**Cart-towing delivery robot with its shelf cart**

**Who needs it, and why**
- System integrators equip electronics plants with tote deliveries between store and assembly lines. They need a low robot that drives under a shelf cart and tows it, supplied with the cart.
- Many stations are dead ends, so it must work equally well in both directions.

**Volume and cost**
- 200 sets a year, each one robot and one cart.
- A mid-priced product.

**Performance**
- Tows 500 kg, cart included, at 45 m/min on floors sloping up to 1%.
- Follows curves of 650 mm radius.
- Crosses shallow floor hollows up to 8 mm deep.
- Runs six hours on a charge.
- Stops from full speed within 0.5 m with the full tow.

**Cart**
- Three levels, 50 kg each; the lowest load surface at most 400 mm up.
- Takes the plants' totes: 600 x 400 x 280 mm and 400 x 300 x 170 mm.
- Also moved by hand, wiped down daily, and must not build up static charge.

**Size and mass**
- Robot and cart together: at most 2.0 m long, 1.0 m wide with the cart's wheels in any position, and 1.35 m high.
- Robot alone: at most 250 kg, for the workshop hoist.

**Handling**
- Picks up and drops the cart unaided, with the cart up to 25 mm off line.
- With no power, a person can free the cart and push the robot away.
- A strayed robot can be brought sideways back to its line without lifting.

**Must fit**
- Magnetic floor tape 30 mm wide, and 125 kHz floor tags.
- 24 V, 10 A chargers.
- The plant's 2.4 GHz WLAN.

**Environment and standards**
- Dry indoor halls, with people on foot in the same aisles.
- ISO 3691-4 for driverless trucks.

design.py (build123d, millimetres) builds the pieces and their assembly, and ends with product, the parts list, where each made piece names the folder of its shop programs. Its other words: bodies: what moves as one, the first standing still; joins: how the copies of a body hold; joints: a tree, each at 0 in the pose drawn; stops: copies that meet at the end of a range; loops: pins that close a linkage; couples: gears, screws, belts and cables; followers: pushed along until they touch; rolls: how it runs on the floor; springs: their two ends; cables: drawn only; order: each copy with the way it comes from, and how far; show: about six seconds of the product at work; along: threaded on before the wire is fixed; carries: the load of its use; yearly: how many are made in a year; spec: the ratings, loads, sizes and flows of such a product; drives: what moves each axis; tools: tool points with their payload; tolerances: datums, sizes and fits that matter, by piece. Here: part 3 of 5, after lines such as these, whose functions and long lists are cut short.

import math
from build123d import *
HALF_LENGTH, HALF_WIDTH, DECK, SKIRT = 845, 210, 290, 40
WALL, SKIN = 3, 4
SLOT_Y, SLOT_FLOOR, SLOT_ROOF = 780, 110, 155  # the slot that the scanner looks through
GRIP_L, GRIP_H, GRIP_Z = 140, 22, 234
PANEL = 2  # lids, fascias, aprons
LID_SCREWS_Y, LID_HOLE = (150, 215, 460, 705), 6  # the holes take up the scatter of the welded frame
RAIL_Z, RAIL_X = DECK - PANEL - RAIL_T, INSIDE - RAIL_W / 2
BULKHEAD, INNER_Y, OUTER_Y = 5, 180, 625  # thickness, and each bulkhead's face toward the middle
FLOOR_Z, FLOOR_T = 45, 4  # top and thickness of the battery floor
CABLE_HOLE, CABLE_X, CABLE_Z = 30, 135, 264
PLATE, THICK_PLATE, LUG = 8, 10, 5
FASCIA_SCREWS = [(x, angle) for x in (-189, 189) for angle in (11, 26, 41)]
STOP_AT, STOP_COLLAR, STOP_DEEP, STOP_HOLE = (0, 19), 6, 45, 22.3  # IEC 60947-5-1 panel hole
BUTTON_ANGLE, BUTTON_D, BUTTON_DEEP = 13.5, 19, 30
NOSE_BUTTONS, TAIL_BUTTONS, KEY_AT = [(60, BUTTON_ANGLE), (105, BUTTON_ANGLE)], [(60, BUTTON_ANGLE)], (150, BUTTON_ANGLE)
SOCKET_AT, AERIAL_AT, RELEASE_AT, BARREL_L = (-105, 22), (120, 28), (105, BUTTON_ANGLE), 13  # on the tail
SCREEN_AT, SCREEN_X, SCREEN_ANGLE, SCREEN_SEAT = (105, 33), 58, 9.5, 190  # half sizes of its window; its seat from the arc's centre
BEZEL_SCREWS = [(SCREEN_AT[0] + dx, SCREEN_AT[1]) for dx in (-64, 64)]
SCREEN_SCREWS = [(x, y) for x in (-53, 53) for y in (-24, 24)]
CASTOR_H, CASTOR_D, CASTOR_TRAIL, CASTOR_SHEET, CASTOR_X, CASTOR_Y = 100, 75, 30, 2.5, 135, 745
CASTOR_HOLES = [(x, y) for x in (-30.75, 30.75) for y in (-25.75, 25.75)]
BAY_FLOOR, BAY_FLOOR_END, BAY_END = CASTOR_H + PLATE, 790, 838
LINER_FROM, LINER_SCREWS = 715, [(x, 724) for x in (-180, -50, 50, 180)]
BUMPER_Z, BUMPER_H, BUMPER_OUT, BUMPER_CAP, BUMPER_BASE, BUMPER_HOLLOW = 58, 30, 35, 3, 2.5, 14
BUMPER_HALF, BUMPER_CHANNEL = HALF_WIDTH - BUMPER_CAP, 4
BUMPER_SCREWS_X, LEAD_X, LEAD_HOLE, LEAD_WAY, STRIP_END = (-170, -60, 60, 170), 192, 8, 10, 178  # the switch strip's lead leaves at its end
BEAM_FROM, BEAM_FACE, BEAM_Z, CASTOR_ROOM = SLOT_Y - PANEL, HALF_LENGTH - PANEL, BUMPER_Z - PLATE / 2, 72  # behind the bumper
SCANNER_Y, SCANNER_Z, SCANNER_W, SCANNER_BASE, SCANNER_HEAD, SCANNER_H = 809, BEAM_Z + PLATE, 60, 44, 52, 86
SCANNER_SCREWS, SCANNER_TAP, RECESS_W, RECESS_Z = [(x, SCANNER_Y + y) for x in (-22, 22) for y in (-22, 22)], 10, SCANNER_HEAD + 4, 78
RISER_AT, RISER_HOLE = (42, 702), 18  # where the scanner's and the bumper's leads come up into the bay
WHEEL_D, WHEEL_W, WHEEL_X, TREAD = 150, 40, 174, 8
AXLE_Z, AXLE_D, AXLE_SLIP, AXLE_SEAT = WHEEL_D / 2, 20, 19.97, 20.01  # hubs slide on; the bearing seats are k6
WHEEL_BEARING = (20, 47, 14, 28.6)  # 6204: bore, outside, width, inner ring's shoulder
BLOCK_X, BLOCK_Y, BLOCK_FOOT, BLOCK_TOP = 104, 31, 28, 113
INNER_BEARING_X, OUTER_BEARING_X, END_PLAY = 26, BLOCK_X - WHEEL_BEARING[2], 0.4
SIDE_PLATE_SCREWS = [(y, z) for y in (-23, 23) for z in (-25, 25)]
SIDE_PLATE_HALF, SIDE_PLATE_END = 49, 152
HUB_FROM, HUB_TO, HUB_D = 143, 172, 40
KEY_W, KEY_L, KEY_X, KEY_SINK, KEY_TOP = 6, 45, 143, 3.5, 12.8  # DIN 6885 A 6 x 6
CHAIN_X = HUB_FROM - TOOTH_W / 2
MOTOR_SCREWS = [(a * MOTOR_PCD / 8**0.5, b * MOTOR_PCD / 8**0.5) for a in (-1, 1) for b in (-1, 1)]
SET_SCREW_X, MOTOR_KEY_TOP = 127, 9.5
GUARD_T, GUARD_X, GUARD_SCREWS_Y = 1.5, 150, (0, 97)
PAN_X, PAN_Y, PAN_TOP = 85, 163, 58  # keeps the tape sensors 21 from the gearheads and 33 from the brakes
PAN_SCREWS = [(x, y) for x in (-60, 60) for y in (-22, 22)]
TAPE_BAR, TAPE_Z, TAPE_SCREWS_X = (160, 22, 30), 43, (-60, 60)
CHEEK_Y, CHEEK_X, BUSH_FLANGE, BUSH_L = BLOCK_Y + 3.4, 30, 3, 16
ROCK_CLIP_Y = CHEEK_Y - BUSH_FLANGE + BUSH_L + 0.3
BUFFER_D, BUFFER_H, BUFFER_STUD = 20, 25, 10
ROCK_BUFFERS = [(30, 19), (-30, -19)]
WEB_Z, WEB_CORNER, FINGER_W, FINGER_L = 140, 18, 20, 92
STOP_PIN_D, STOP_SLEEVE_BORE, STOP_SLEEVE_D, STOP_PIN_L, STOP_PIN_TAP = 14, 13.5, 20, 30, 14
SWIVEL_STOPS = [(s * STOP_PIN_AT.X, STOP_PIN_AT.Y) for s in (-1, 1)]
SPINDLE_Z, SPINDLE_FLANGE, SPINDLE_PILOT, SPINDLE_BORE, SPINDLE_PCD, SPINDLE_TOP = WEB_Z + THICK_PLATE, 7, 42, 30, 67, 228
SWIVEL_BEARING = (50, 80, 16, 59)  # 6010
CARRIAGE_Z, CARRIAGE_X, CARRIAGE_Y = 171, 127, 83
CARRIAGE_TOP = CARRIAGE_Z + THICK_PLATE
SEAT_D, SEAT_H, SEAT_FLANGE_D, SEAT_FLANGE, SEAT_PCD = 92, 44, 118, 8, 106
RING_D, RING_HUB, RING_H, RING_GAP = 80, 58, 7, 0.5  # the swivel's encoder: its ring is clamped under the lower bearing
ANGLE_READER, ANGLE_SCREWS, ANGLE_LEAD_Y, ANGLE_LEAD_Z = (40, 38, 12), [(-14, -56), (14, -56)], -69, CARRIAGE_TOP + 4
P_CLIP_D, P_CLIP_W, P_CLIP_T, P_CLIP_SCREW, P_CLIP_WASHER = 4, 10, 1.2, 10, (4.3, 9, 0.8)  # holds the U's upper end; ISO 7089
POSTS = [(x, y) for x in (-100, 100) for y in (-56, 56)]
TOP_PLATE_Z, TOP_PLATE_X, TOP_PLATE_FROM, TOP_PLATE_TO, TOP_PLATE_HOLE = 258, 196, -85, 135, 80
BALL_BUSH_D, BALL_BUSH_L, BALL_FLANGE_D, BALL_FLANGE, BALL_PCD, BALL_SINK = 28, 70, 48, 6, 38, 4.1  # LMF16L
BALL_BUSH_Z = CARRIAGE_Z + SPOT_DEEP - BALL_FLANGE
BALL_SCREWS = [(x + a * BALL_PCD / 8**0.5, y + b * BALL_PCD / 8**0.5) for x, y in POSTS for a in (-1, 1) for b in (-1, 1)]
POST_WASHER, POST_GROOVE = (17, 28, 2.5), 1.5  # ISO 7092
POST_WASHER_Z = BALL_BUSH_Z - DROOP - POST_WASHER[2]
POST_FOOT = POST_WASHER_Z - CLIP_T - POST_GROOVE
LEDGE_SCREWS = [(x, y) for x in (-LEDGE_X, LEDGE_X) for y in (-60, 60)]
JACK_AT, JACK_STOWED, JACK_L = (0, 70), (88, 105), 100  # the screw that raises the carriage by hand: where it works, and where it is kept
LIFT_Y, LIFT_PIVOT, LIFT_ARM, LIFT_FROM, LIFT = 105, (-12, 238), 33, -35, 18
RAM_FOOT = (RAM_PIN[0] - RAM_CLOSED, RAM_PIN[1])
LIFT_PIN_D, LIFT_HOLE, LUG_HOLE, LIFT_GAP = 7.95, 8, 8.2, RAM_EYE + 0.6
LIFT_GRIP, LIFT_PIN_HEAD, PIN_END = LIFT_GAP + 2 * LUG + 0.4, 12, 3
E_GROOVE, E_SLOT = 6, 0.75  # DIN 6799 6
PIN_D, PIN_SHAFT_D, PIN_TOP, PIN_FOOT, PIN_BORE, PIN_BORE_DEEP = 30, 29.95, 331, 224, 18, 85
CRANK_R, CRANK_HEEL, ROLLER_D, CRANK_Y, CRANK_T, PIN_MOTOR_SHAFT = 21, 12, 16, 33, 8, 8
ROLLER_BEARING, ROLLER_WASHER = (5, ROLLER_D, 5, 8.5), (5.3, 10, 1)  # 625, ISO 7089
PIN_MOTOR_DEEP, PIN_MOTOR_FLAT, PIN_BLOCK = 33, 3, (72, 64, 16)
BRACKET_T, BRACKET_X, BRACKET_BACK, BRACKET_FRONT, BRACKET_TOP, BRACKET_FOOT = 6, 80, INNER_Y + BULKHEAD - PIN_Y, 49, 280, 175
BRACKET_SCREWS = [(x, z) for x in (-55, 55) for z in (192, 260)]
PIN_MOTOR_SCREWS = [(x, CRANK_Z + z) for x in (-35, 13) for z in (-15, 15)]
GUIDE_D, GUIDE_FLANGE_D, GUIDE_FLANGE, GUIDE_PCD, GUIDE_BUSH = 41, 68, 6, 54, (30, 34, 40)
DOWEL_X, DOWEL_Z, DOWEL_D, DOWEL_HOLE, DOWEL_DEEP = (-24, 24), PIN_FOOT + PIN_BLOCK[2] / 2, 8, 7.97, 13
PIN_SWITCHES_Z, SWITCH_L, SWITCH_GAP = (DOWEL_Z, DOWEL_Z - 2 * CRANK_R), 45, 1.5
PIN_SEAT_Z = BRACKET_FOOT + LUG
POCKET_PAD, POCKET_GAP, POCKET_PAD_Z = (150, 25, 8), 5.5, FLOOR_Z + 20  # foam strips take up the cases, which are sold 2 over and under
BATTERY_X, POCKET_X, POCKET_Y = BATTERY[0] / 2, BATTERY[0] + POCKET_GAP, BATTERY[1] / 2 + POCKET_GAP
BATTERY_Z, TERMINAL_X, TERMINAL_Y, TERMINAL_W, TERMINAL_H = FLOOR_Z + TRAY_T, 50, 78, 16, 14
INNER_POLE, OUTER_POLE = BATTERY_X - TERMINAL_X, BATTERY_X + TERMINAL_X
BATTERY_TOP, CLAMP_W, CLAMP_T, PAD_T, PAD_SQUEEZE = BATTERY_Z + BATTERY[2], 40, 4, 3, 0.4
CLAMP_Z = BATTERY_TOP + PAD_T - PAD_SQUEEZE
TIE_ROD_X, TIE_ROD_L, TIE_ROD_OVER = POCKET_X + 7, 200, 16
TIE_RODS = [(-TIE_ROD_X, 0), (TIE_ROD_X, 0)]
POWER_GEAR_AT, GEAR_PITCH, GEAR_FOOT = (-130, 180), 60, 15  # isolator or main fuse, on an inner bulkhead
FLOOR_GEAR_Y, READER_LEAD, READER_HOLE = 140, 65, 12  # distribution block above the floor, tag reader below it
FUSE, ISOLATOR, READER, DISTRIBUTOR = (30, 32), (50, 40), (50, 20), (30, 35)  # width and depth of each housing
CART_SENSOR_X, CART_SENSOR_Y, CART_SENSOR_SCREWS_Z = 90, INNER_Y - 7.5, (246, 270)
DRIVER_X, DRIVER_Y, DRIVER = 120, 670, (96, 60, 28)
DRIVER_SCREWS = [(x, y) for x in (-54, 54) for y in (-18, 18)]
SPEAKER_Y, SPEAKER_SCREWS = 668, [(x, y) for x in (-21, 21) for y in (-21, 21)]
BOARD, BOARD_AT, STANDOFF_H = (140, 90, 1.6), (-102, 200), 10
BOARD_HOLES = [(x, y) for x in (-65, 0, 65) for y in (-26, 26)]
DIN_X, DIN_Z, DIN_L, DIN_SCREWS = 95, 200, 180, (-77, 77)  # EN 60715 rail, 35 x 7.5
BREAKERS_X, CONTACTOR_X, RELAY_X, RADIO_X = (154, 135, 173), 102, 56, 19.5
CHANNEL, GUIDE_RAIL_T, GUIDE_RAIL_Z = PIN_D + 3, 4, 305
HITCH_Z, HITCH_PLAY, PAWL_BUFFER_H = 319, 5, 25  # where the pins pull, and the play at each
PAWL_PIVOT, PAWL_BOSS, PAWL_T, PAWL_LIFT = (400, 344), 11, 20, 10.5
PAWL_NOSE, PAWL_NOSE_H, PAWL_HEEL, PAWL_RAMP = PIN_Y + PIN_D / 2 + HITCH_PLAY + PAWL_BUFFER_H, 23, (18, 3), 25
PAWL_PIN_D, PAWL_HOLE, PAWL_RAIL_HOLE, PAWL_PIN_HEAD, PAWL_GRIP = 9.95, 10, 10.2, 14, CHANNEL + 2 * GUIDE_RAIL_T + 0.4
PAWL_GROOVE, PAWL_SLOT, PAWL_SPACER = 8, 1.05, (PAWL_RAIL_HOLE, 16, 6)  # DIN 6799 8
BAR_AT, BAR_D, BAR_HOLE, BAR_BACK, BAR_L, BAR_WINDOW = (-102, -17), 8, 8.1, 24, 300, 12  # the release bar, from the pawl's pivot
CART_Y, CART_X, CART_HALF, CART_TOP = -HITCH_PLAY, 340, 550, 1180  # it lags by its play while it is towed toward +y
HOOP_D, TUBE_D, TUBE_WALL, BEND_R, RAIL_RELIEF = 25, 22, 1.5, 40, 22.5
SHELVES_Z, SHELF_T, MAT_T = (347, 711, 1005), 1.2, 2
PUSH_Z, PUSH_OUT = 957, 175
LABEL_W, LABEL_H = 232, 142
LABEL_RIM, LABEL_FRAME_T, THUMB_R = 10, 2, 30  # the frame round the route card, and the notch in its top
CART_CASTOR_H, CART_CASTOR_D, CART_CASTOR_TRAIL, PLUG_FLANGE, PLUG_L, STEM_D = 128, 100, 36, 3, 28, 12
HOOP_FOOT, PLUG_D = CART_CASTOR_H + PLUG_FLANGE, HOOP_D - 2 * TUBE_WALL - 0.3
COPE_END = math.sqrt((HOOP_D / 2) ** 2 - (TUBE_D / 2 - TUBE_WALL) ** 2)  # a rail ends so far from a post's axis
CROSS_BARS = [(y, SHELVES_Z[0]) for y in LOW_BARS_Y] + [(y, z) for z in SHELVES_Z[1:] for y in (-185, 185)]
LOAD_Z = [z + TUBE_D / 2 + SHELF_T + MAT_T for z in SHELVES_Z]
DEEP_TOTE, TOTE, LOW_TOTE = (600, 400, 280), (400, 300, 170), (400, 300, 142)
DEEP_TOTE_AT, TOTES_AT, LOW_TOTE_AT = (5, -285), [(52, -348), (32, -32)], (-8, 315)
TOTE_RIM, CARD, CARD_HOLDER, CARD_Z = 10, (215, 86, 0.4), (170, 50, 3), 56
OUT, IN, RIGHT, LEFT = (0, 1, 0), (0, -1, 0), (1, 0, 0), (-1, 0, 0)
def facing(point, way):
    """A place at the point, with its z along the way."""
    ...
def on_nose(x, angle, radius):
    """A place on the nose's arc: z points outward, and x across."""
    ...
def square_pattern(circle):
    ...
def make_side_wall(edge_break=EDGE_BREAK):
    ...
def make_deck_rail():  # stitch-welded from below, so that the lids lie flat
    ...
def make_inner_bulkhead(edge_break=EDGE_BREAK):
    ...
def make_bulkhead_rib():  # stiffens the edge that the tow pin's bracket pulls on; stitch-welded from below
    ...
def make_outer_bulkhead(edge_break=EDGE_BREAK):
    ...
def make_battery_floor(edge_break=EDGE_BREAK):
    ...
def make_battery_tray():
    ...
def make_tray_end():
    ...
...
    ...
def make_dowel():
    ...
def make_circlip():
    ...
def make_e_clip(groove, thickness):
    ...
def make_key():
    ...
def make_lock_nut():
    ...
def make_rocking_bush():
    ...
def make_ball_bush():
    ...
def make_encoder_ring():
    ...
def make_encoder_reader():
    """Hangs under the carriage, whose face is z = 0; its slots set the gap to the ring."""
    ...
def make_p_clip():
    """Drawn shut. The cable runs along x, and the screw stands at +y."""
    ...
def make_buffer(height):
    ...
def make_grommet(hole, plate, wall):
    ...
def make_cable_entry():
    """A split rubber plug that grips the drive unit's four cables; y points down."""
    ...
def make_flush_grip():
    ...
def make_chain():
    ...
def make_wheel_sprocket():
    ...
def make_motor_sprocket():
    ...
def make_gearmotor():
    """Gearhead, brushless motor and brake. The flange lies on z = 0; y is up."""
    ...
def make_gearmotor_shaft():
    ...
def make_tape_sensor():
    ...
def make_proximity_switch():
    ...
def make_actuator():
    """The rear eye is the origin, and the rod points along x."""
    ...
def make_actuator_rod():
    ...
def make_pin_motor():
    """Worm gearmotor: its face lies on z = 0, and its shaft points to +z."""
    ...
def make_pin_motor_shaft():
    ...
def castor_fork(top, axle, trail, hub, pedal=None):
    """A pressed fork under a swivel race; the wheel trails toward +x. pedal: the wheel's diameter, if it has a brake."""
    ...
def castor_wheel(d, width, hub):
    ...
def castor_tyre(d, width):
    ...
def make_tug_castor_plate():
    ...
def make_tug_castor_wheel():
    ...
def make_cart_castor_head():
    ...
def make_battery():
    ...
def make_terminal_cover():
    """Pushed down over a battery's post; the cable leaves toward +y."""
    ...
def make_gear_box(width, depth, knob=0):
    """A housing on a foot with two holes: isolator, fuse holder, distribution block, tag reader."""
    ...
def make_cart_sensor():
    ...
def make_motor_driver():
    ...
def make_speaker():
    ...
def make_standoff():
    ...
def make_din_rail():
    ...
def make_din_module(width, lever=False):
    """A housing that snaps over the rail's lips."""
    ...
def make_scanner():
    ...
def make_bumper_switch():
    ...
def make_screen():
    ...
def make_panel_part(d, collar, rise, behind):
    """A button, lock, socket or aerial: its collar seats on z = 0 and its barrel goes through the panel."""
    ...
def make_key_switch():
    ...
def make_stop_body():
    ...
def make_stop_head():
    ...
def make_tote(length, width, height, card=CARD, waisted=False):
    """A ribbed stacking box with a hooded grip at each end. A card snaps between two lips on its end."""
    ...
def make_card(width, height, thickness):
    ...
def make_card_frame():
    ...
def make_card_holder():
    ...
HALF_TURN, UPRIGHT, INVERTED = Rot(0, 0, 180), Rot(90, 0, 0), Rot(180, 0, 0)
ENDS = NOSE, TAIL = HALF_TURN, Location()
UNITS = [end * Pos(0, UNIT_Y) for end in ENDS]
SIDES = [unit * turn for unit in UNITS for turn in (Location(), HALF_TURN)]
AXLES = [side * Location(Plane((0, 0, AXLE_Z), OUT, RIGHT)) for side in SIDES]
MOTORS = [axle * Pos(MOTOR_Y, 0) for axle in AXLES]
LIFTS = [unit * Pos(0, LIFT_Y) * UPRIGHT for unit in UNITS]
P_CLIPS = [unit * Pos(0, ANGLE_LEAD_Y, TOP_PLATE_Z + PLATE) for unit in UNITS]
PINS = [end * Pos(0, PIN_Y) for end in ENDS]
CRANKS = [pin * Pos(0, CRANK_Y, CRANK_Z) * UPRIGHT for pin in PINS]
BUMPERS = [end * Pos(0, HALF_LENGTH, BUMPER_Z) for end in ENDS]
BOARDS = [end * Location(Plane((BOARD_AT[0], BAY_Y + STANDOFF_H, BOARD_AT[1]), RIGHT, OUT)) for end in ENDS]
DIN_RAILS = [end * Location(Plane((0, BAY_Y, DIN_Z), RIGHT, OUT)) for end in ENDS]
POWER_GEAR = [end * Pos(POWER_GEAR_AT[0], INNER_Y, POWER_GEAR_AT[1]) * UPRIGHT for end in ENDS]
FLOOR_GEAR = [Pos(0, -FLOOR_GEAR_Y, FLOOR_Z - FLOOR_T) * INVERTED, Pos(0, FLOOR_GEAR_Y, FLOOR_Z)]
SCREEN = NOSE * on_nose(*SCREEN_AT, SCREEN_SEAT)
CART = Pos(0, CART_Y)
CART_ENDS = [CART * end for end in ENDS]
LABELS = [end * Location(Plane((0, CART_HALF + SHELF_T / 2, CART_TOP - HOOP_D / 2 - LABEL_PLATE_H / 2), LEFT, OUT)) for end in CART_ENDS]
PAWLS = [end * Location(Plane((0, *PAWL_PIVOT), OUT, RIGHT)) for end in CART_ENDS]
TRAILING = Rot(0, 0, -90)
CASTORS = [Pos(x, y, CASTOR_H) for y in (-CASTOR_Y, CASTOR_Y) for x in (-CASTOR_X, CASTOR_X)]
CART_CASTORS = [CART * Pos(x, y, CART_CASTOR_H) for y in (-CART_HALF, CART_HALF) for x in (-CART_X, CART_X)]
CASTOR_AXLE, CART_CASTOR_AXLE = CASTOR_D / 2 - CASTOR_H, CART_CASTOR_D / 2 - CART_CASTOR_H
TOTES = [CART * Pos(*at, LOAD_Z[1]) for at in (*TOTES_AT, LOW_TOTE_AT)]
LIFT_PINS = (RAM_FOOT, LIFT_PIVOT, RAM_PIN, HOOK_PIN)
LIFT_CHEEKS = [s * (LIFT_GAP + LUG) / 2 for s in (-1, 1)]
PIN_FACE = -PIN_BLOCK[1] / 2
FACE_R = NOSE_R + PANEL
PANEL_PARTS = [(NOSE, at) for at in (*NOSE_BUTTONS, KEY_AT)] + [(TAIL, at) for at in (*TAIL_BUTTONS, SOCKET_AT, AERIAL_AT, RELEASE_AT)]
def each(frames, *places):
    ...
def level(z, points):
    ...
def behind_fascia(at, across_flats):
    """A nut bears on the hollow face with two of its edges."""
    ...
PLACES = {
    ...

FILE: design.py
    "Tray end": each(ENDS, Pos(POCKET_X, 0, FLOOR_Z)),
    "Middle lid": [Pos(0, 0, DECK - PANEL)],
    "End lid": each(ENDS, Pos(0, 0, DECK - PANEL)),
    "Lid screw, nylon patch": each(ENDS, *[Pos(s * RAIL_X, y, DECK) for s in (-1, 1) for y in LID_SCREWS_Y]),
    "Flush grip": each(ENDS, Location(Plane((HALF_WIDTH, 0, GRIP_Z), OUT, RIGHT))),
    "Grommet": each(ENDS, *[facing((x, y, CABLE_Z), OUT) for y in (INNER_Y, OUTER_Y) for x in (-CABLE_X, CABLE_X)]),
    "Cable entry": each(ENDS, Location(Plane((0, OUTER_Y, CABLE_Z), RIGHT, OUT))),
    "Plate grommet": each(ENDS, Pos(*RISER_AT, CASTOR_H)),
    "Floor grommet": [NOSE * Pos(-READER_LEAD, FLOOR_GEAR_Y, FLOOR_Z - FLOOR_T)],
    # ends
    "Apron": ENDS,
    "Slot liner": ENDS,
    "Liner screw, thread lock": each(ENDS, *level(SLOT_FLOOR + PANEL, LINER_SCREWS)),
    "Clinch nut": each(BUMPERS, *[facing((x, -PANEL, 0), IN) for x in BUMPER_SCREWS_X]),
    "Bumper rail": BUMPERS,
    "Bumper screw, thread lock": each(BUMPERS, *[facing((x, BUMPER_BASE, 0), OUT) for x in BUMPER_SCREWS_X]),
    "Bumper grommet": each(BUMPERS, facing((LEAD_X, -PANEL, 0), OUT)),
    "Bumper": BUMPERS,
    "Bumper switch": each(BUMPERS, Pos(0, BUMPER_HOLLOW)),
    "Bumper cap": each(BUMPERS, *[Pos(s * (BUMPER_HALF + BUMPER_CAP / 2), 0) for s in (-1, 1)]),
    "Scanner": each(ENDS, Pos(0, SCANNER_Y, SCANNER_Z)),
    "Scanner screw, nylon patch": each(ENDS, *each(level(BEAM_Z, SCANNER_SCREWS), INVERTED)),
    "Castor top": CASTORS,
    "Castor fork": each(CASTORS, TRAILING),
    "Castor wheel": each(CASTORS, TRAILING * Pos(CASTOR_TRAIL, 0, CASTOR_AXLE) * UPRIGHT),
    "Castor screw, thread lock": each(CASTORS, *each(level(-CASTOR_SHEET, CASTOR_HOLES), INVERTED)),
    "Nose fascia": [NOSE],
    "Tail fascia": [TAIL],
    "Fascia screw, nylon patch": each(ENDS, *[on_nose(*at, FACE_R) for at in FASCIA_SCREWS]),
    "Screen bezel": [NOSE * on_nose(*SCREEN_AT, 0)],
    "Bezel screw": [NOSE * on_nose(*at, FACE_R + PANEL) for at in BEZEL_SCREWS],
    "Bezel nut": [NOSE * behind_fascia(at, 7) for at in BEZEL_SCREWS],
    "Touch screen": [SCREEN],
    "Screen screw": each([SCREEN], *each(level(-WALL, SCREEN_SCREWS), INVERTED)),
    "Emergency stop": each(ENDS, on_nose(*STOP_AT, FACE_R)),
    "Emergency stop head": each(ENDS, on_nose(*STOP_AT, FACE_R + STOP_COLLAR)),
    "Emergency stop nut": each(ENDS, behind_fascia(STOP_AT, 27)),
    "Push button": [end * on_nose(*at, FACE_R) for end, ats in zip(ENDS, (NOSE_BUTTONS, TAIL_BUTTONS)) for at in ats],
    "Key switch": [NOSE * on_nose(*KEY_AT, FACE_R)],
    "Charge socket": [TAIL * on_nose(*SOCKET_AT, FACE_R)],
    "Aerial": [TAIL * on_nose(*AERIAL_AT, FACE_R)],
    "Release switch": [TAIL * on_nose(*RELEASE_AT, FACE_R)],
    "Panel nut": [end * behind_fascia(at, 22) for end, at in PANEL_PARTS],
    # bogie
    "Axle block": each(UNITS, Pos(0, 0, AXLE_Z)),
    "Axle": AXLES,
    "Wheel bearing inner ring": each(AXLES, Pos(0, 0, INNER_BEARING_X), Pos(0, 0, OUTER_BEARING_X)),
    "Wheel bearing outer ring": each(AXLES, Pos(0, 0, INNER_BEARING_X), Pos(0, 0, OUTER_BEARING_X)),
    "Motor plate": each(AXLES, Pos(0, 0, BLOCK_X)),
    "Motor plate screw, thread lock": each(AXLES, *level(BLOCK_X + PLATE, SIDE_PLATE_SCREWS)),
    "Drive motor": each(MOTORS, Pos(0, 0, BLOCK_X)),
    "Drive motor shaft": each(MOTORS, Pos(0, 0, BLOCK_X)),
    "Motor screw, thread lock": each(MOTORS, *level(BLOCK_X + PLATE, MOTOR_SCREWS)),
    "Motor sprocket": each(MOTORS, Pos(0, 0, CHAIN_X)),
    "Sprocket set screw, thread lock": each(MOTORS, facing((0, MOTOR_KEY_TOP + 6, SET_SCREW_X), OUT)),
    "Axle spacer": each(AXLES, Pos(0, 0, BLOCK_X)),
    "Axle key": each(AXLES, Pos(0, AXLE_D / 2 - KEY_SINK, KEY_X)),
    "Wheel sprocket": each(AXLES, Pos(0, 0, CHAIN_X)),
    "Chain": each(AXLES, Pos(0, 0, CHAIN_X)),
    "Chain guard": each(SIDES, Pos(0, 0, AXLE_Z)),
    "Guard screw, thread lock": each(SIDES, *[Pos(BLOCK_X + PLATE / 2, y, AXLE_Z + SIDE_PLATE_HALF + GUARD_T) for y in GUARD_SCREWS_Y]),
    "Wheel core": AXLES,
    "Tyre": each(AXLES, Pos(0, 0, WHEEL_X)),
    "End plate": each(AXLES, Pos(0, 0, HUB_TO)),
    "Axle screw, thread lock": each(AXLES, Pos(0, 0, HUB_TO + WALL)),
    "Drive pan": UNITS,
    "Pan screw, thread lock": each(UNITS, *each(level(BLOCK_FOOT - WALL, PAN_SCREWS), INVERTED)),
    "Tape sensor": each(SIDES, Pos(0, PAN_Y, TAPE_Z)),
    "Tape sensor screw, thread lock": each(SIDES, *[facing((x, PAN_Y + TAPE_BAR[1], TAPE_Z), OUT) for x in TAPE_SCREWS_X]),
    "Rocking buffer": each(UNITS, *level(BLOCK_TOP, ROCK_BUFFERS)),
    "Rocking shaft": each(UNITS, Pos(0, 0, AXLE_Z) * UPRIGHT),
    "Rocking circlip": each(SIDES, facing((0, ROCK_CLIP_Y, AXLE_Z), OUT)),
    # fork and swivel
    "Fork web": each(UNITS, Pos(0, 0, WEB_Z)),
    "Fork cheek": each(SIDES, Pos(0, CHEEK_Y + THICK_PLATE / 2, AXLE_Z) * UPRIGHT),
    "Rocking bush": each(SIDES, facing((0, CHEEK_Y, AXLE_Z), IN)),
    "Spindle": each(UNITS, Pos(0, 0, SPINDLE_Z)),
    "Spindle screw, thread lock": each(UNITS, *level(SPINDLE_Z + SPINDLE_FLANGE, square_pattern(SPINDLE_PCD))),
    "Encoder ring": each(UNITS, Pos(0, 0, CARRIAGE_Z - RING_H)),
    "Swivel bearing inner ring": each(UNITS, Pos(0, 0, CARRIAGE_Z), Pos(0, 0, CARRIAGE_Z + SEAT_H - SWIVEL_BEARING[2])),
    "Swivel bearing outer ring": each(UNITS, Pos(0, 0, CARRIAGE_Z), Pos(0, 0, CARRIAGE_Z + SEAT_H - SWIVEL_BEARING[2])),
    "Swivel spacer": each(UNITS, Pos(0, 0, CARRIAGE_Z + SWIVEL_BEARING[2])),
    "Lock nut": each(UNITS, Pos(0, 0, CARRIAGE_Z + SEAT_H)),
    "Swivel seat": each(UNITS, Pos(0, 0, CARRIAGE_Z)),
    "Seat screw, thread lock": each(UNITS, *level(CARRIAGE_TOP + SEAT_FLANGE, square_pattern(SEAT_PCD))),
    # suspension and lift
    "Carriage": each(UNITS, Pos(0, 0, CARRIAGE_Z)),
    "Lift hook": LIFTS,
    "Swivel stop": each(UNITS, *level(CARRIAGE_Z, SWIVEL_STOPS)),
    "Stop sleeve": each(UNITS, *level(CARRIAGE_Z - STOP_PIN_L, SWIVEL_STOPS)),
    "Stop screw, thread lock": each(UNITS, *level(CARRIAGE_TOP, SWIVEL_STOPS)),
    "Encoder reader": each(UNITS, Pos(0, 0, CARRIAGE_Z)),
    "Encoder screw, nylon patch": each(UNITS, *each(level(CARRIAGE_Z - ANGLE_READER[2], ANGLE_SCREWS), INVERTED)),
    "Ball bush": each(UNITS, *level(BALL_BUSH_Z, POSTS)),
    "Bush screw, thread lock": each(UNITS, *each(level(BALL_BUSH_Z + BALL_SINK, BALL_SCREWS), INVERTED)),
    "Guide post": each(UNITS, *level(POST_FOOT, POSTS)),
    "Post washer": each(UNITS, *level(POST_WASHER_Z, POSTS)),
    "Post circlip": each(UNITS, *level(POST_FOOT + POST_GROOVE, POSTS)),
    "Post screw, thread lock": each(UNITS, *level(TOP_PLATE_Z + PLATE, POSTS)),
    "Drive spring": each(UNITS, *level(CARRIAGE_TOP, POSTS)),
    "Top plate": each(UNITS, Pos(0, 0, TOP_PLATE_Z)),
    "Edge trim": each(UNITS, Pos(0, 0, TOP_PLATE_Z)),
    "Cable clip": P_CLIPS,
    "Cable clip washer": each(P_CLIPS, Pos(0, P_CLIP_SCREW, 2 * P_CLIP_T)),
    "Cable clip screw, nylon patch": each(P_CLIPS, Pos(0, P_CLIP_SCREW, 2 * P_CLIP_T + P_CLIP_WASHER[2])),
    "Jack screw": each(UNITS, Pos(*JACK_STOWED, TOP_PLATE_Z + PLATE)),
    "Ledge screw, thread lock": each(UNITS, *level(TOP_PLATE_Z + 2 * PLATE, LEDGE_SCREWS)),
    "Actuator lug": each(LIFTS, *[Pos(*RAM_FOOT, z) for z in LIFT_CHEEKS]),
    "Lever lug": each(LIFTS, Pos(*LIFT_PIVOT)),
    "Lift lever": each(LIFTS, *[Pos(*LIFT_PIVOT, z) for z in LIFT_CHEEKS]),
    "Lift actuator": each(UNITS, Pos(RAM_FOOT[0], LIFT_Y, RAM_FOOT[1])),
    "Lift actuator rod": each(UNITS, Pos(RAM_FOOT[0], LIFT_Y, RAM_FOOT[1])),
    "Lift pin": each(LIFTS, *level(-LIFT_GAP / 2 - LUG, LIFT_PINS)),
    "Lift pin clip": each(LIFTS, *level(LIFT_GRIP - LIFT_GAP / 2 - LUG, LIFT_PINS)),
    # tow pins
    "Pin bracket": PINS,

    "Pin bracket screw, thread lock": each(PINS, *[facing((x, BRACKET_BACK - BULKHEAD, z), IN) for x, z in BRACKET_SCREWS]),
    "Spring seat": each(PINS, Pos(0, 0, BRACKET_FOOT)),
    "Spring rod": each(PINS, Pos(0, 0, PIN_SEAT_Z)),
    "Rod screw, thread lock": each(PINS, Pos(0, 0, BRACKET_FOOT) * INVERTED),
    "Pin spring": each(PINS, Pos(0, 0, PIN_SEAT_Z)),
    "Pin guide": each(PINS, Pos(0, 0, BRACKET_TOP + GUIDE_FLANGE)),
    "Guide bush": each(PINS, Pos(0, 0, BRACKET_TOP + GUIDE_FLANGE - GUIDE_BUSH[2])),
    "Guide screw, thread lock": each(PINS, *each(level(BRACKET_TOP - BRACKET_T, square_pattern(GUIDE_PCD)), INVERTED)),
    "Pin wiper": each(PINS, Pos(0, 0, BRACKET_TOP + GUIDE_FLANGE)),
    "Tow pin": each(PINS, Pos(0, 0, PIN_FOOT)),
    "Pin block": each(PINS, Pos(0, 0, DOWEL_Z)),
    "Block dowel": each(PINS, *[facing((x, PIN_FACE + DOWEL_DEEP, DOWEL_Z), IN) for x in DOWEL_X]),
    "Block set screw, thread lock": each(PINS, facing((PIN_SHAFT_D / 2 + 20, 0, DOWEL_Z), RIGHT)),
    "Pin switch": each(PINS, *[facing((0, PIN_FACE - SWITCH_GAP, z), IN) for z in PIN_SWITCHES_Z]),
    "Pin switch nut": each(PINS, *[facing((0, BRACKET_BACK, z), IN) for z in PIN_SWITCHES_Z]),
    "Pin motor": each(CRANKS, Pos(0, 0, CRANK_Y - BRACKET_FRONT)),
    "Pin motor shaft": each(CRANKS, Pos(0, 0, CRANK_Y - BRACKET_FRONT)),
    "Pin motor screw, thread lock": each(PINS, *[facing((x, BRACKET_FRONT + PIN_MOTOR_DEEP, z), OUT) for x, z in PIN_MOTOR_SCREWS]),
    "Pin crank": each(CRANKS, Pos(0, 0, -CRANK_T / 2)),
    "Crank set screw, thread lock": each(CRANKS, facing((0, -PIN_MOTOR_FLAT - 8, -CRANK_T / 2), IN)),
    "Roller washer": each(CRANKS, Pos(0, CRANK_R)),
    "Roller bearing inner ring": each(CRANKS, Pos(0, CRANK_R, ROLLER_WASHER[2])),
    "Roller bearing outer ring": each(CRANKS, Pos(0, CRANK_R, ROLLER_WASHER[2])),
    "Roller screw, thread lock": each(CRANKS, Pos(0, CRANK_R, ROLLER_WASHER[2] + ROLLER_BEARING[2])),
    # supply and controls
    "Battery": [Pos(s * BATTERY_X, 0, BATTERY_Z) for s in (-1, 1)],
    "Pocket pad": each(ENDS, Location(Plane((POCKET_X, 0, POCKET_PAD_Z), OUT, LEFT)), *[Location(Plane((s * BATTERY_X, POCKET_Y, POCKET_PAD_Z), RIGHT, IN)) for s in (-1, 1)]),
    "Terminal cover": [Pos(x, TERMINAL_Y, BATTERY_TOP) * Rot(0, 0, turn) for x, turn in ((-OUTER_POLE, 0), (-INNER_POLE, -90), (INNER_POLE, 90), (OUTER_POLE, 0))],
    "Tie rod": level(BATTERY_TOP + TIE_ROD_OVER, TIE_RODS),
    "Tie rod nut": each(level(FLOOR_Z - FLOOR_T, TIE_RODS), INVERTED),
    "Battery clamp": [Pos(0, 0, CLAMP_Z)],
    "Clamp pad": [Pos(0, 0, CLAMP_Z - PAD_T)],
    "Clamp nut": level(CLAMP_Z + CLAMP_T, TIE_RODS),
    "Isolator": POWER_GEAR[:1],
    "Main fuse": POWER_GEAR[1:],
    "Tag reader": FLOOR_GEAR[:1],
    "Distribution block": FLOOR_GEAR[1:],
    "Foot screw, nylon patch": each(POWER_GEAR + FLOOR_GEAR, *[Pos(s * GEAR_PITCH / 2, 0, GEAR_FOOT) for s in (-1, 1)]),
    "Cart sensor": each(ENDS, Pos(CART_SENSOR_X, CART_SENSOR_Y)),
    "Cart sensor screw, nylon patch": each(ENDS, *[facing((CART_SENSOR_X, INNER_Y - GEAR_FOOT, z), IN) for z in CART_SENSOR_SCREWS_Z]),
    "Motor driver": each(ENDS, *[Pos(s * DRIVER_X, DRIVER_Y, BAY_FLOOR) for s in (-1, 1)]),
    "Driver screw, thread lock": each(ENDS, *[Pos(s * DRIVER_X + x, DRIVER_Y + y, BAY_FLOOR + WALL) for s in (-1, 1) for x, y in DRIVER_SCREWS]),
    "Speaker": each(ENDS, Pos(0, SPEAKER_Y, BAY_FLOOR)),
    "Speaker screw, thread lock": each(ENDS, *[Pos(x, SPEAKER_Y + y, BAY_FLOOR + 2) for x, y in SPEAKER_SCREWS]),
    "Standoff": each(BOARDS, *level(-STANDOFF_H, BOARD_HOLES)),
    "Controller board": BOARDS,
    "Board screw, nylon patch": each(BOARDS, *level(BOARD[2], BOARD_HOLES)),
    "DIN rail": each(DIN_RAILS, Pos(DIN_X, 0)),
    "DIN rail screw, thread lock": each(DIN_RAILS, *[Pos(DIN_X + x, 0, 1) for x in DIN_SCREWS]),
    "Drive breaker": each(DIN_RAILS, Pos(BREAKERS_X[0], 0)),
    "Control breaker": each(DIN_RAILS, Pos(BREAKERS_X[1], 0)),
    "Charge breaker": each(DIN_RAILS[1:], Pos(BREAKERS_X[2], 0)),
    "Battery guard": each(DIN_RAILS[:1], Pos(BREAKERS_X[2], 0)),
    "Contactor": each(DIN_RAILS, Pos(CONTACTOR_X, 0)),
    "Safety relay": each(DIN_RAILS, Pos(RELAY_X, 0)),
    "Radio": each(DIN_RAILS[1:], Pos(RADIO_X, 0)),
    # cart
    "Hoop": each(CART_ENDS, Pos(0, CART_HALF, HOOP_FOOT)),
    "End rail": each(CART_ENDS, *[Pos(0, CART_HALF, z) * HALF_TURN for z in SHELVES_Z]),
    "Side rail": each(CART_ENDS, *[Pos(CART_X, 0, z) * Rot(0, 0, 90) for z in SHELVES_Z]),
    "Cross bar": [CART * Pos(0, y, z) for y, z in CROSS_BARS],
    "Shelf": [CART * Pos(0, 0, z + TUBE_D / 2) for z in SHELVES_Z],
    "Shelf mat": [CART * Pos(0, 0, z - MAT_T) for z in LOAD_Z],
    "Push rail": [CART * Pos(0, -CART_HALF - COPE_END, PUSH_Z) * UPRIGHT],
    "Label plate": each(CART_ENDS, Pos(0, CART_HALF, CART_TOP - HOOP_D / 2)),
    "Route card": LABELS,
    "Card frame": LABELS,
    "Guide rail": CART_ENDS,
    "Pawl": PAWLS,
    "Pawl buffer": each(PAWLS, facing((PAWL_NOSE - PAWL_PIVOT[0], HITCH_Z - PAWL_PIVOT[1], 0), LEFT)),
    "Pawl spacer": each(PAWLS, *[facing((0, 0, s * CHANNEL / 2), (0, 0, -s)) for s in (-1, 1)]),
    "Pawl pin": each(PAWLS, Pos(0, 0, -CHANNEL / 2 - GUIDE_RAIL_T)),
    "Pawl pin clip": each(PAWLS, Pos(0, 0, PAWL_GRIP - CHANNEL / 2 - GUIDE_RAIL_T) * Rot(0, 0, -90)),
    "Release bar": each(PAWLS, Pos(*BAR_AT, -BAR_BACK)),
    "Reflector": each(CART_ENDS, Pos(CART_SENSOR_X, CART_SENSOR_Y, SHELVES_Z[0] + TUBE_D / 2) * INVERTED),
    "Castor plug": CART_CASTORS,
    "Cart castor head": CART_CASTORS,
    "Cart castor fork": each(CART_CASTORS, TRAILING),
    "Cart castor wheel": each(CART_CASTORS, TRAILING * Pos(CART_CASTOR_TRAIL, 0, CART_CASTOR_AXLE) * UPRIGHT),
    "Cart castor tyre": each(CART_CASTORS, TRAILING * Pos(CART_CASTOR_TRAIL, 0, CART_CASTOR_AXLE) * UPRIGHT),
    "Deep tote": [CART * Pos(*DEEP_TOTE_AT, LOAD_Z[0])],
    "Tote": TOTES[:2],
    "Low tote": TOTES[2:],
    "Tote card": each(TOTES, Location(Plane((TOTE_RIM - TOTE[0] / 2, 0, CARD_Z), IN, LEFT))),
    "Card holder": [CART * Pos(*DEEP_TOTE_AT, LOAD_Z[0]) * Location(Plane((TOTE_RIM - DEEP_TOTE[0] / 2, 0, CARD_Z), IN, LEFT))],
}


def placed(name, piece):
    return [place * piece for place in PLACES[name]]


if __name__ == "__main__":
    assembly = Compound(children=[
        *placed("Battery floor", make_battery_floor()),  # Battery floor
        *placed("Side wall", make_side_wall()),  # Side wall
        *placed("Deck rail", make_deck_rail()),  # Deck rail
        *placed("Inner bulkhead", make_inner_bulkhead()),  # Inner bulkhead
        *placed("Bulkhead rib", make_bulkhead_rib()),  # Bulkhead rib
        *placed("Outer bulkhead", make_outer_bulkhead()),  # Outer bulkhead
        *placed("Ledge", make_ledge()),  # Ledge
        *placed("Castor plate", make_castor_plate()),  # Castor plate
        *placed("Bumper beam", make_bumper_beam()),  # Bumper beam
        *placed("Nose skin", make_nose_skin()),  # Nose skin
        *placed("Battery tray", make_battery_tray()),  # Battery tray
        *placed("Tray end", make_tray_end()),  # Tray end
        *placed("Middle lid", make_middle_lid()),  # Middle lid
        *placed("End lid", make_end_lid()),  # End lid
        *placed("Lid screw, nylon patch", make_button_screw(5, 8)),  # Lid screw, nylon patch
        *placed("Flush grip", make_flush_grip()),  # Flush grip
        *placed("Grommet", make_grommet(CABLE_HOLE, BULKHEAD, 2.5)),  # Grommet
        *placed("Cable entry", make_cable_entry()),  # Cable entry
        *placed("Plate grommet", make_grommet(RISER_HOLE, PLATE, 2)),  # Plate grommet
        *placed("Floor grommet", make_grommet(READER_HOLE, FLOOR_T, 1.5)),  # Floor grommet
        *placed("Apron", make_apron()),  # Apron
        *placed("Slot liner", make_slot_liner()),  # Slot liner
        *placed("Liner screw, thread lock", make_button_screw(5, 12)),  # Liner screw, thread lock
        *placed("Clinch nut", make_clinch_nut()),  # Clinch nut
        *placed("Bumper rail", make_bumper_rail()),  # Bumper rail
        *placed("Bumper screw, thread lock", make_button_screw(5, 8)),  # Bumper screw, thread lock
        *placed("Bumper grommet", make_grommet(LEAD_HOLE, PANEL + BUMPER_BASE, 1.5)),  # Bumper grommet
        *placed("Bumper", make_bumper()),  # Bumper
        *placed("Bumper switch", make_bumper_switch()),  # Bumper switch
        *placed("Bumper cap", make_bumper_cap()),  # Bumper cap
        *placed("Scanner", make_scanner()),  # Scanner
        *placed("Scanner screw, nylon patch", make_button_screw(4, 16)),  # Scanner screw, nylon patch
        *placed("Castor top", make_tug_castor_plate()),  # Castor top
        *placed("Castor fork", castor_fork(-11.2, CASTOR_AXLE, CASTOR_TRAIL, 32)),  # Castor fork
        *placed("Castor wheel", make_tug_castor_wheel()),  # Castor wheel
        *placed("Castor screw, thread lock", make_cap_screw(8, 10)),  # Castor screw, thread lock
        *placed("Nose fascia", make_nose_fascia()),  # Nose fascia
        *placed("Tail fascia", make_tail_fascia()),  # Tail fascia
        *placed("Fascia screw, nylon patch", make_button_screw(4, 6)),  # Fascia screw, nylon patch
        *placed("Screen bezel", make_screen_bezel()),  # Screen bezel
        *placed("Bezel screw", make_button_screw(4, 10)),  # Bezel screw
        *placed("Bezel nut", make_nylon_nut(4, 7, 3.2)),  # Bezel nut
        *placed("Touch screen", make_screen()),  # Touch screen
        *placed("Screen screw", make_tapping_screw()),  # Screen screw
        *placed("Emergency stop", make_stop_body()),  # Emergency stop
        *placed("Emergency stop head", make_stop_head()),  # Emergency stop head
        *placed("Emergency stop nut", make_nut(22, 27, 3)),  # Emergency stop nut
        *placed("Push button", make_panel_part(BUTTON_D, 22, 2.5, BUTTON_DEEP)),  # Push button
        *placed("Key switch", make_key_switch()),  # Key switch
        *placed("Charge socket", make_panel_part(BUTTON_D, 26, 8, BUTTON_DEEP)),  # Charge socket
        *placed("Aerial", make_panel_part(BUTTON_D, 40, 22, BARREL_L)),  # Aerial
        *placed("Release switch", make_key_switch()),  # Release switch
        *placed("Panel nut", make_nut(BUTTON_D, 22, 3)),  # Panel nut
        *placed("Axle block", make_axle_block()),  # Axle block
        *placed("Axle", make_axle()),  # Axle
        *placed("Wheel bearing inner ring", make_inner_ring(*WHEEL_BEARING)),  # Wheel bearing inner ring
        *placed("Wheel bearing outer ring", make_outer_ring(*WHEEL_BEARING)),  # Wheel bearing outer ring
        *placed("Motor plate", make_motor_plate()),  # Motor plate
        *placed("Motor plate screw, thread lock", make_cap_screw(6, 20)),  # Motor plate screw, thread lock
        *placed("Drive motor", make_gearmotor()),  # Drive motor
        *placed("Drive motor shaft", make_gearmotor_shaft()),  # Drive motor shaft
        *placed("Motor screw, thread lock", make_hex_bolt(8, 13, 8.1, 20, flange=18)),  # Motor screw, thread lock
        *placed("Motor sprocket", make_motor_sprocket()),  # Motor sprocket
        *placed("Sprocket set screw, thread lock", make_set_screw(5, 6)),  # Sprocket set screw, thread lock
        *placed("Axle spacer", make_axle_spacer()),  # Axle spacer
        *placed("Axle key", make_key()),  # Axle key
        *placed("Wheel sprocket", make_wheel_sprocket()),  # Wheel sprocket
        *placed("Chain", make_chain()),  # Chain
        *placed("Chain guard", make_chain_guard()),  # Chain guard
        *placed("Guard screw, thread lock", make_button_screw(4, 8)),  # Guard screw, thread lock
        *placed("Wheel core", make_wheel_core()),  # Wheel core
        *placed("Tyre", make_tyre()),  # Tyre
        *placed("End plate", make_end_plate()),  # End plate
        *placed("Axle screw, thread lock", make_cap_screw(8, 20)),  # Axle screw, thread lock
        *placed("Drive pan", make_drive_pan()),  # Drive pan
        *placed("Pan screw, thread lock", make_button_screw(6, 16)),  # Pan screw, thread lock
        *placed("Tape sensor", make_tape_sensor()),  # Tape sensor
        *placed("Tape sensor screw, thread lock", make_cap_screw(3, 25)),  # Tape sensor screw, thread lock
        *placed("Rocking buffer", make_buffer(BUFFER_H)),  # Rocking buffer
        *placed("Rocking shaft", make_rocking_shaft()),  # Rocking shaft
        *placed("Rocking circlip", make_circlip()),  # Rocking circlip
        *placed("Fork web", make_fork_web()),  # Fork web
        *placed("Fork cheek", make_fork_cheek()),  # Fork cheek
        *placed("Rocking bush", make_rocking_bush()),  # Rocking bush
        *placed("Spindle", make_spindle()),  # Spindle
        *placed("Spindle screw, thread lock", make_cap_screw(6, 16)),  # Spindle screw, thread lock
        *placed("Encoder ring", make_encoder_ring()),  # Encoder ring
        *placed("Swivel bearing inner ring", make_inner_ring(*SWIVEL_BEARING)),  # Swivel bearing inner ring
        *placed("Swivel bearing outer ring", make_outer_ring(*SWIVEL_BEARING)),  # Swivel bearing outer ring
        *placed("Swivel spacer", make_swivel_spacer()),  # Swivel spacer
        *placed("Lock nut", make_lock_nut()),  # Lock nut
        *placed("Swivel seat", make_swivel_seat()),  # Swivel seat
        *placed("Seat screw, thread lock", make_cap_screw(6, 16)),  # Seat screw, thread lock
        *placed("Carriage", make_carriage()),  # Carriage
        *placed("Lift hook", make_lift_hook()),  # Lift hook
        *placed("Swivel stop", make_swivel_stop()),  # Swivel stop
        *placed("Stop sleeve", make_ring(STOP_SLEEVE_BORE, STOP_SLEEVE_D, STOP_PIN_L)),  # Stop sleeve
        *placed("Stop screw, thread lock", make_cap_screw(8, 20)),  # Stop screw, thread lock
        *placed("Encoder reader", make_encoder_reader()),  # Encoder reader
        *placed("Encoder screw, nylon patch", make_cap_screw(4, 20)),  # Encoder screw, nylon patch
        *placed("Ball bush", make_ball_bush()),  # Ball bush
        *placed("Bush screw, thread lock", make_cap_screw(4, 10)),  # Bush screw, thread lock
        *placed("Guide post", make_guide_post()),  # Guide post
        *placed("Post washer", make_ring(*POST_WASHER)),  # Post washer
        *placed("Post circlip", make_circlip()),  # Post circlip
        *placed("Post screw, thread lock", make_cap_screw(8, 20)),  # Post screw, thread lock
        *placed("Drive spring", make_drive_spring()),  # Drive spring
        *placed("Top plate", make_top_plate()),  # Top plate
        *placed("Edge trim", make_grommet(TOP_PLATE_HOLE, PLATE, 2.5)),  # Edge trim
        *placed("Cable clip", make_p_clip()),  # Cable clip
        *placed("Cable clip washer", make_ring(*P_CLIP_WASHER)),  # Cable clip washer
        *placed("Cable clip screw, nylon patch", make_button_screw(4, 10)),  # Cable clip screw, nylon patch
        *placed("Jack screw", make_hex_bolt(8, 13, 5.3, JACK_L)),  # Jack screw
        *placed("Ledge screw, thread lock", make_cap_screw(8, 16)),  # Ledge screw, thread lock
        *placed("Actuator lug", make_actuator_lug()),  # Actuator lug
        *placed("Lever lug", make_lever_lug()),  # Lever lug
        *placed("Lift lever", make_lift_lever()),  # Lift lever
        *placed("Lift actuator", make_actuator()),  # Lift actuator
        *placed("Lift actuator rod", make_actuator_rod()),  # Lift actuator rod
        *placed("Lift pin", make_lift_pin()),  # Lift pin
        *placed("Lift pin clip", make_e_clip(E_GROOVE, 0.7)),  # Lift pin clip
        *placed("Pin bracket", make_pin_bracket()),  # Pin bracket
        *placed("Pin bracket screw, thread lock", make_cap_screw(5, 10)),  # Pin bracket screw, thread lock
        *placed("Spring seat", make_spring_seat()),  # Spring seat
        *placed("Spring rod", make_spring_rod()),  # Spring rod
        *placed("Rod screw, thread lock", make_button_screw(5, 12)),  # Rod screw, thread lock
        *placed("Pin spring", make_pin_spring()),  # Pin spring
        *placed("Pin guide", make_pin_guide()),  # Pin guide
        *placed("Guide bush", make_ring(*GUIDE_BUSH)),  # Guide bush
        *placed("Guide screw, thread lock", make_cap_screw(5, 12)),  # Guide screw, thread lock
        *placed("Pin wiper", make_pin_wiper()),  # Pin wiper
        *placed("Tow pin", make_tow_pin()),  # Tow pin
        *placed("Pin block", make_pin_block()),  # Pin block
        *placed("Block dowel", make_dowel()),  # Block dowel
        *placed("Block set screw, thread lock", make_set_screw(6, 20)),  # Block set screw, thread lock
        *placed("Pin switch", make_proximity_switch()),  # Pin switch
        *placed("Pin switch nut", make_nut(12, 18, 6)),  # Pin switch nut
        *placed("Pin motor", make_pin_motor()),  # Pin motor
        *placed("Pin motor shaft", make_pin_motor_shaft()),  # Pin motor shaft
        *placed("Pin motor screw, thread lock", make_cap_screw(4, 40)),  # Pin motor screw, thread lock
        *placed("Pin crank", make_pin_crank()),  # Pin crank
        *placed("Crank set screw, thread lock", make_set_screw(4, 8)),  # Crank set screw, thread lock
        *placed("Roller washer", make_ring(*ROLLER_WASHER)),  # Roller washer
        *placed("Roller bearing inner ring", make_inner_ring(*ROLLER_BEARING)),  # Roller bearing inner ring
        *placed("Roller bearing outer ring", make_outer_ring(*ROLLER_BEARING)),  # Roller bearing outer ring
        *placed("Roller screw, thread lock", make_button_screw(5, 12)),  # Roller screw, thread lock
        *placed("Battery", make_battery()),  # Battery
        *placed("Pocket pad", make_card(*POCKET_PAD)),  # Pocket pad
        *placed("Terminal cover", make_terminal_cover()),  # Terminal cover
        *placed("Tie rod", make_threaded_rod(6, TIE_ROD_L)),  # Tie rod
        *placed("Tie rod nut", make_nut(6, 10, 5.2)),  # Tie rod nut
        *placed("Battery clamp", make_battery_clamp()),  # Battery clamp
        *placed("Clamp pad", make_clamp_pad()),  # Clamp pad
        *placed("Clamp nut", make_nylon_nut(6, 10, 5.2)),  # Clamp nut
        *placed("Main fuse", make_gear_box(*FUSE)),  # Main fuse
        *placed("Isolator", make_gear_box(*ISOLATOR, knob=16)),  # Isolator
        *placed("Tag reader", make_gear_box(*READER)),  # Tag reader
        *placed("Distribution block", make_gear_box(*DISTRIBUTOR)),  # Distribution block
        *placed("Foot screw, nylon patch", make_cap_screw(4, 20)),  # Foot screw, nylon patch
        *placed("Cart sensor", make_cart_sensor()),  # Cart sensor
        *placed("Cart sensor screw, nylon patch", make_cap_screw(4, 20)),  # Cart sensor screw, nylon patch
        *placed("Motor driver", make_motor_driver()),  # Motor driver
        *placed("Driver screw, thread lock", make_button_screw(4, 10)),  # Driver screw, thread lock
        *placed("Speaker", make_speaker()),  # Speaker
        *placed("Speaker screw, thread lock", make_button_screw(3, 8)),  # Speaker screw, thread lock
        *placed("Standoff", make_standoff()),  # Standoff
        *placed("Controller board", make_controller_board()),  # Controller board
        *placed("Board screw, nylon patch", make_button_screw(3, 6)),  # Board screw, nylon patch
        *placed("DIN rail", make_din_rail()),  # DIN rail
        *placed("DIN rail screw, thread lock", make_button_screw(4, 6)),  # DIN rail screw, thread lock
        *placed("Drive breaker", make_din_module(18, lever=True)),  # Drive breaker
        *placed("Control breaker", make_din_module(18, lever=True)),  # Control breaker
        *placed("Charge breaker", make_din_module(18, lever=True)),  # Charge breaker
        *placed("Battery guard", make_din_module(18)),  # Battery guard
        *placed("Contactor", make_din_module(45)),  # Contactor
        *placed("Safety relay", make_din_module(45)),  # Safety relay
        *placed("Radio", make_din_module(26)),  # Radio
        *placed("Hoop", make_hoop()),  # Hoop
        *placed("End rail", make_end_rail()),  # End rail
        *placed("Side rail", make_side_rail()),  # Side rail
        *placed("Cross bar", make_cross_bar()),  # Cross bar
        *placed("Shelf", make_shelf()),  # Shelf
        *placed("Shelf mat", make_shelf_mat()),  # Shelf mat
        *placed("Push rail", make_push_rail()),  # Push rail
        *placed("Label plate", make_label_plate()),  # Label plate
        *placed("Route card", make_card(LABEL_W - 2 * LABEL_RIM - 2, LABEL_H - 2 * LABEL_RIM - 2, CARD[2])),  # Route card
        *placed("Card frame", make_card_frame()),  # Card frame
        *placed("Guide rail", make_guide_rail()),  # Guide rail
        *placed("Pawl", make_pawl()),  # Pawl
        *placed("Pawl buffer", make_buffer(PAWL_BUFFER_H)),  # Pawl buffer
        *placed("Pawl spacer", make_ring(*PAWL_SPACER)),  # Pawl spacer
        *placed("Pawl pin", make_pawl_pin()),  # Pawl pin
        *placed("Pawl pin clip", make_e_clip(PAWL_GROOVE, 1)),  # Pawl pin clip
        *placed("Release bar", make_release_bar()),  # Release bar
        *placed("Reflector", make_card(40, 46, CARD[2])),  # Reflector
        *placed("Castor plug", make_castor_plug()),  # Castor plug
        *placed("Cart castor head", make_cart_castor_head()),  # Cart castor head
        *placed("Cart castor fork", castor_fork(-5.2, CART_CASTOR_AXLE, CART_CASTOR_TRAIL, 36, pedal=CART_CASTOR_D)),  # Cart castor fork
        *placed("Cart castor wheel", castor_wheel(0.74 * CART_CASTOR_D, 32, 36)),  # Cart castor wheel
        *placed("Cart castor tyre", castor_tyre(CART_CASTOR_D, 32)),  # Cart castor tyre
        *placed("Deep tote", make_tote(*DEEP_TOTE, CARD_HOLDER, waisted=True)),  # Deep tote
        *placed("Tote", make_tote(*TOTE)),  # Tote
        *placed("Low tote", make_tote(*LOW_TOTE)),  # Low tote
        *placed("Tote card", make_card(*CARD)),  # Tote card
        *placed("Card holder", make_card_holder()),  # Card holder
    ])

# ---------------------------------------------------------------- pieces

STEEL, STAINLESS, C45, SHAFT = "mild steel S235", "stainless steel 304", "steel C45", "hardened shaft steel"
WHITE, BLACK, ZINC, BLACKENED, POLISHED = "#f0f0ee paint", "#141416 paint", "zinc steel", "blackened steel", "stainless steel"


def made(material, finish, *names, **more):
    return {name: {"folder": name.lower().replace(" ", "_"), "material": material, "finish": finish, **more} for name in names}


def standard(size, *names, **more):
    return {name: {"bought": size, **more} for name in names}


def bought(name, sold_as, material, finish, grams, *threads, **more):
    return {name: {"bought": sold_as, "material": material, "finish": finish, "grams": grams, **({"threads": list(threads)} if threads else {}), **more}}


def thread(d, pitch, start, end, at=(0, 0), male=False):
    return {"male": male, "d": d, "pitch": pitch, "from": [*at, start], "to": [*at, end]}


DRIVE_MOTOR = "brushless gear motor 24 V 120 W, 6.5 N m at 150 rpm through its gearbox, with Hall encoder and holding brake"
ACTUATOR = "electric linear actuator 24 V, 1500 N, 6 mm/s, stroke 40, with end switches"
PIN_MOTOR = "worm gear motor 24 V 10 rpm, 3.5 N m, 58 x 40, shaft 8 mm, with suppression capacitors"
STOP_BUTTON = "low-profile emergency stop button, 22 mm barrel, 40 mm mushroom, 2 NC"
CASTOR = "plate swivel castor, polyurethane wheel 75 x 25, 100 high, 75 kg"
CART_CASTOR = "braked stem swivel castor M12, grey rubber wheel 100 x 32, conductive from tread to stem, 128 high, 80 kg"
BUSHING = thread(BUTTON_D, 1, 0, -BARREL_L, male=True)

PIECES = {
    **made(STEEL, WHITE, "Battery floor", "Side wall", "Deck rail", "Inner bulkhead", "Bulkhead rib", "Outer bulkhead", "Ledge", "Castor plate", "Bumper beam", "Nose skin", "Battery tray", "Tray end", "Middle lid", "End lid"),
    **made(STEEL, BLACK, "Apron", "Slot liner", "Nose fascia", "Tail fascia", "Chain guard"),
    **made(STAINLESS, BLACK, "Drive pan"),
    **made(STEEL, ZINC, "Battery clamp", "Motor plate", "End plate", "Fork web", "Fork cheek", "Carriage", "Lift hook", "Top plate", "Actuator lug", "Lever lug", "Lift lever"),
    **made(STEEL, ZINC, "Pin bracket", "Spring seat", "Spring rod", "Pin block", "Pin crank", "Swivel stop"),
    **made(C45, BLACKENED, "Axle", "Axle spacer", "Rocking shaft", "Spindle", "Swivel seat", "Swivel spacer", "Lift pin", "Pin guide"),
    **made(SHAFT, "chrome", "Guide post", "Tow pin"),
    **made("aluminium 6061-T6", "aluminium", "Axle block"),
    **made("aluminium 6063-T6", "#1c1c1e paint", "Bumper rail"),
    **made("cast iron", "#2a2a2c paint", "Wheel core"),
    **made("TPU", "#1a1a1a plastic", "Tyre"),
    **made("spring steel", BLACKENED, "Drive spring", "Pin spring"),
    **made("rubber EPDM", "black rubber", "Bumper", "Bumper cap", "Clamp pad"),
    **made("felt", "grey felt", "Pin wiper"),
    **made("rubber NBR", "#1d5a52 rubber", "Shelf mat"),  # a static-dissipative grade
    **made("PA12", "#141416 plastic", "Screen bezel"),
    **made("FR4", "green", "Controller board"),
    **made(STAINLESS, POLISHED, "Hoop", "End rail", "Side rail", "Cross bar", "Shelf", "Push rail", "Label plate", "Guide rail", "Castor plug"),
    **made(STAINLESS, POLISHED, "Pawl", "Pawl pin", "Release bar"),
    **standard("ISO7380 M3x6", "Board screw, nylon patch"),
    **standard("ISO7380 M3x8", "Speaker screw, thread lock"),
    **standard("ISO7380 M4x6", "DIN rail screw, thread lock"),
    **standard("ISO7380 M4x8", "Guard screw, thread lock"),
    **standard("ISO7380 M4x6", "Fascia screw, nylon patch", finish=BLACKENED),
    **standard("ISO7380 M4x10", "Driver screw, thread lock", "Cable clip screw, nylon patch"),
    **standard("ISO7380 M4x10", "Bezel screw", finish=BLACKENED),
    **standard("ISO7380 M4x16", "Scanner screw, nylon patch"),
    **standard("ISO7380 M5x8", "Lid screw, nylon patch", "Bumper screw, thread lock"),
    **standard("ISO7380 M5x12", "Liner screw, thread lock", "Rod screw, thread lock", "Roller screw, thread lock"),
    **standard("ISO7380 M6x16", "Pan screw, thread lock"),
    **standard("ISO4762 M3x25", "Tape sensor screw, thread lock"),
    **standard("ISO4762 M4x10", "Bush screw, thread lock"),
    **standard("ISO4762 M4x20", "Foot screw, nylon patch", "Cart sensor screw, nylon patch", "Encoder screw, nylon patch"),
    **standard("ISO4762 M4x40", "Pin motor screw, thread lock"),
    **standard("ISO4762 M5x10", "Pin bracket screw, thread lock"),
    **standard("ISO4762 M5x12", "Guide screw, thread lock"),
    **standard("ISO4762 M6x16", "Spindle screw, thread lock", "Seat screw, thread lock"),
    **standard("ISO4762 M6x20", "Motor plate screw, thread lock"),
    **standard("ISO4762 M8x10", "Castor screw, thread lock"),
    **standard("ISO4762 M8x16", "Ledge screw, thread lock"),
    **standard("ISO4762 M8x20", "Axle screw, thread lock", "Post screw, thread lock", "Stop screw, thread lock"),
    **standard("ISO4017 M8x100", "Jack screw"),
    **standard("ISO4026 M4x8", "Crank set screw, thread lock"),
    **standard("ISO4026 M5x6", "Sprocket set screw, thread lock"),
    **standard("ISO4026 M6x20", "Block set screw, thread lock"),
    **standard("TAPPING 2.9x9.5", "Screen screw"),
    **standard("ROD M6x200", "Tie rod"),
    **standard("ISO10511 M4", "Bezel nut"),
    **standard("ISO4032 M6", "Tie rod nut"),
    **standard("ISO7040 M6", "Clamp nut"),
    **standard("ISO4035 M12x1", "Pin switch nut"),
    **standard("ISO7089 M4", "Cable clip washer"),
    **standard("ISO7089 M5", "Roller washer"),
    **standard("CLINCH M5", "Clinch nut"),
    **standard("ISO2338 8x20", "Block dowel"),
    **standard("DIN6799 6", "Lift pin clip"),
    **standard("DIN6799 8", "Pawl pin clip"),
    **standard("BEARING 6204", "Wheel bearing inner ring", "Wheel bearing outer ring"),
    **standard("BEARING 625", "Roller bearing inner ring", "Roller bearing outer ring"),
    **bought("Swivel bearing inner ring", "ball bearing 6010-2RS, 50 x 80 x 16", "steel", "steel", 95),
    **bought("Swivel bearing outer ring", "ball bearing 6010-2RS, 50 x 80 x 16", "steel", "steel", 165),
    **bought("Lock nut", "slotted lock nut M50 x 1.5 with nylon insert", "steel", ZINC, 140, thread(SWIVEL_BEARING[0], 1.5, 0, 11)),
    **bought("Motor screw, thread lock", "hex flange bolt M8 x 20, class 8.8, zinc plated, DIN 6921", "steel", ZINC, 17.1, thread(8, 1.25, -2.5, -20, male=True)),

    **bought("Ball bush", "linear ball bush 16 x 28 x 70, long, flanged, sealed, 1230 N", "bearing steel", "steel", 200),
    **bought("Post washer", "plain washer ISO 7092 M16, 17 x 28 x 2.5", "steel", ZINC, 7.6),
    **bought("Rocking circlip", "shaft circlip DIN 471 16 x 1, groove 15.2 x 1.1", "spring steel", BLACKENED, 0.7, flexible=True),
    **bought("Post circlip", "shaft circlip DIN 471 16 x 1, groove 15.2 x 1.1", "spring steel", BLACKENED, 0.7, flexible=True),
    **bought("Rocking bush", "flanged sintered bush 16 x 22 x 16, flange 28 x 3", "sintered bronze", "bronze", 23.6),
    **bought("Guide bush", "wrapped composite bush 30 x 34 x 40, PTFE lined", "steel", "bronze", 60),
    **bought("Axle key", "parallel key DIN6885 A 6 x 6 x 45", "steel", "steel", 12.4),
    **bought("Rocking buffer", "rubber buffer 20 x 25, stud M6 x 10", "rubber", "black rubber", 16, thread(6, 1, 0, -BUFFER_STUD, male=True)),
    **bought("Stop sleeve", "rubber sleeve 13.5 x 20, 30 long", "rubber", "black rubber", 6),
    **bought("Pawl buffer", "polyurethane buffer 20 x 25, 80 Shore A, 220 N/mm, stud M6 x 10", "polyurethane rubber", "black rubber", 16, thread(6, 1, 0, -BUFFER_STUD, male=True)),
    **bought("Pawl spacer", "acetal spacer 10.2 x 16 x 6", "acetal (POM)", "white plastic", 1),
    **bought("Pocket pad", "self-adhesive foam strip 25 x 8, 150 long", "foam", "black rubber", 4),
    **bought("Terminal cover", "push-on rubber cover for a 16 x 16 battery post", "rubber", "black rubber", 3),
    **bought("Grommet", "rubber grommet for a 30 hole in 5 plate, bore 25", "rubber", "black rubber", 4, flexible=True),
    **bought("Cable entry", "split cable entry with strain relief for a 30 hole, 2 x 7 and 2 x 4", "rubber", "black rubber", 6, flexible=True),
    **bought("Plate grommet", "rubber grommet for an 18 hole in 8 plate, bore 14", "rubber", "black rubber", 2, flexible=True),
    **bought("Floor grommet", "rubber grommet for a 12 hole in 4 plate, bore 9", "rubber", "black rubber", 1, flexible=True),
    **bought("Cable clip", "nylon P-clip 4 mm, 10 wide, M4, black", "PA6", "black plastic", 0.55, flexible=True),
    **bought("Edge trim", "rubber edge channel for 8 plate, 250 long", "rubber", "black rubber", 12, flexible=True),
    **bought("Bumper grommet", "rubber grommet for an 8 hole in 4.5 plate, bore 5", "rubber", "black rubber", 0.4, flexible=True),
    **bought("Flush grip", "snap-in flush grip 147 x 27", "ABS", "#2b2b2d plastic", 14),
    **bought("Standoff", "brass board pillar M3, male and female, 10 high", "brass", "nickel", 2.2, thread(3, 0.5, 0, -6, male=True), thread(3, 0.5, STANDOFF_H, STANDOFF_H - 6)),
    **bought("Panel nut", "thin panel nut M19x1, hexagon 22, 3 thick, brass", "brass", "nickel", 3.8, thread(BUTTON_D, 1, 0, 3)),
    **bought("Emergency stop nut", "thin panel nut M22x1.5, hexagon 27, 3 thick, brass", "brass", "nickel", 6.4, thread(22, 1.5, 0, 3)),
    **bought("Wheel sprocket", "sprocket 06B-1, 21 teeth, bore 20, keyway 6", "steel", BLACKENED, 375),
    **bought("Motor sprocket", "sprocket 06B-1, 14 teeth, bore 15, keyway 5", "steel", BLACKENED, 130, {"male": False, "d": 5, "pitch": 0.8, "from": [0, 9.8, SET_SCREW_X - CHAIN_X], "to": [0, 15.5, SET_SCREW_X - CHAIN_X]}),
    **bought("Chain", "roller chain 06B-1, simplex, 38 pitches", "steel", BLACKENED, 150),
    **bought("Drive motor", DRIVE_MOTOR, "aluminium and steel", "#3a3c40 paint", 3500, *[thread(8, 1.25, 0, -16, at) for at in MOTOR_SCREWS]),
    **bought("Drive motor shaft", DRIVE_MOTOR, "steel", "steel", 115),
    **bought("Lift actuator", ACTUATOR, "aluminium and zinc", "aluminium", 673),
    **bought("Lift actuator rod", ACTUATOR, "stainless steel", "chrome", 217),
    **bought("Pin motor", PIN_MOTOR, "zinc and steel", ZINC, 390),
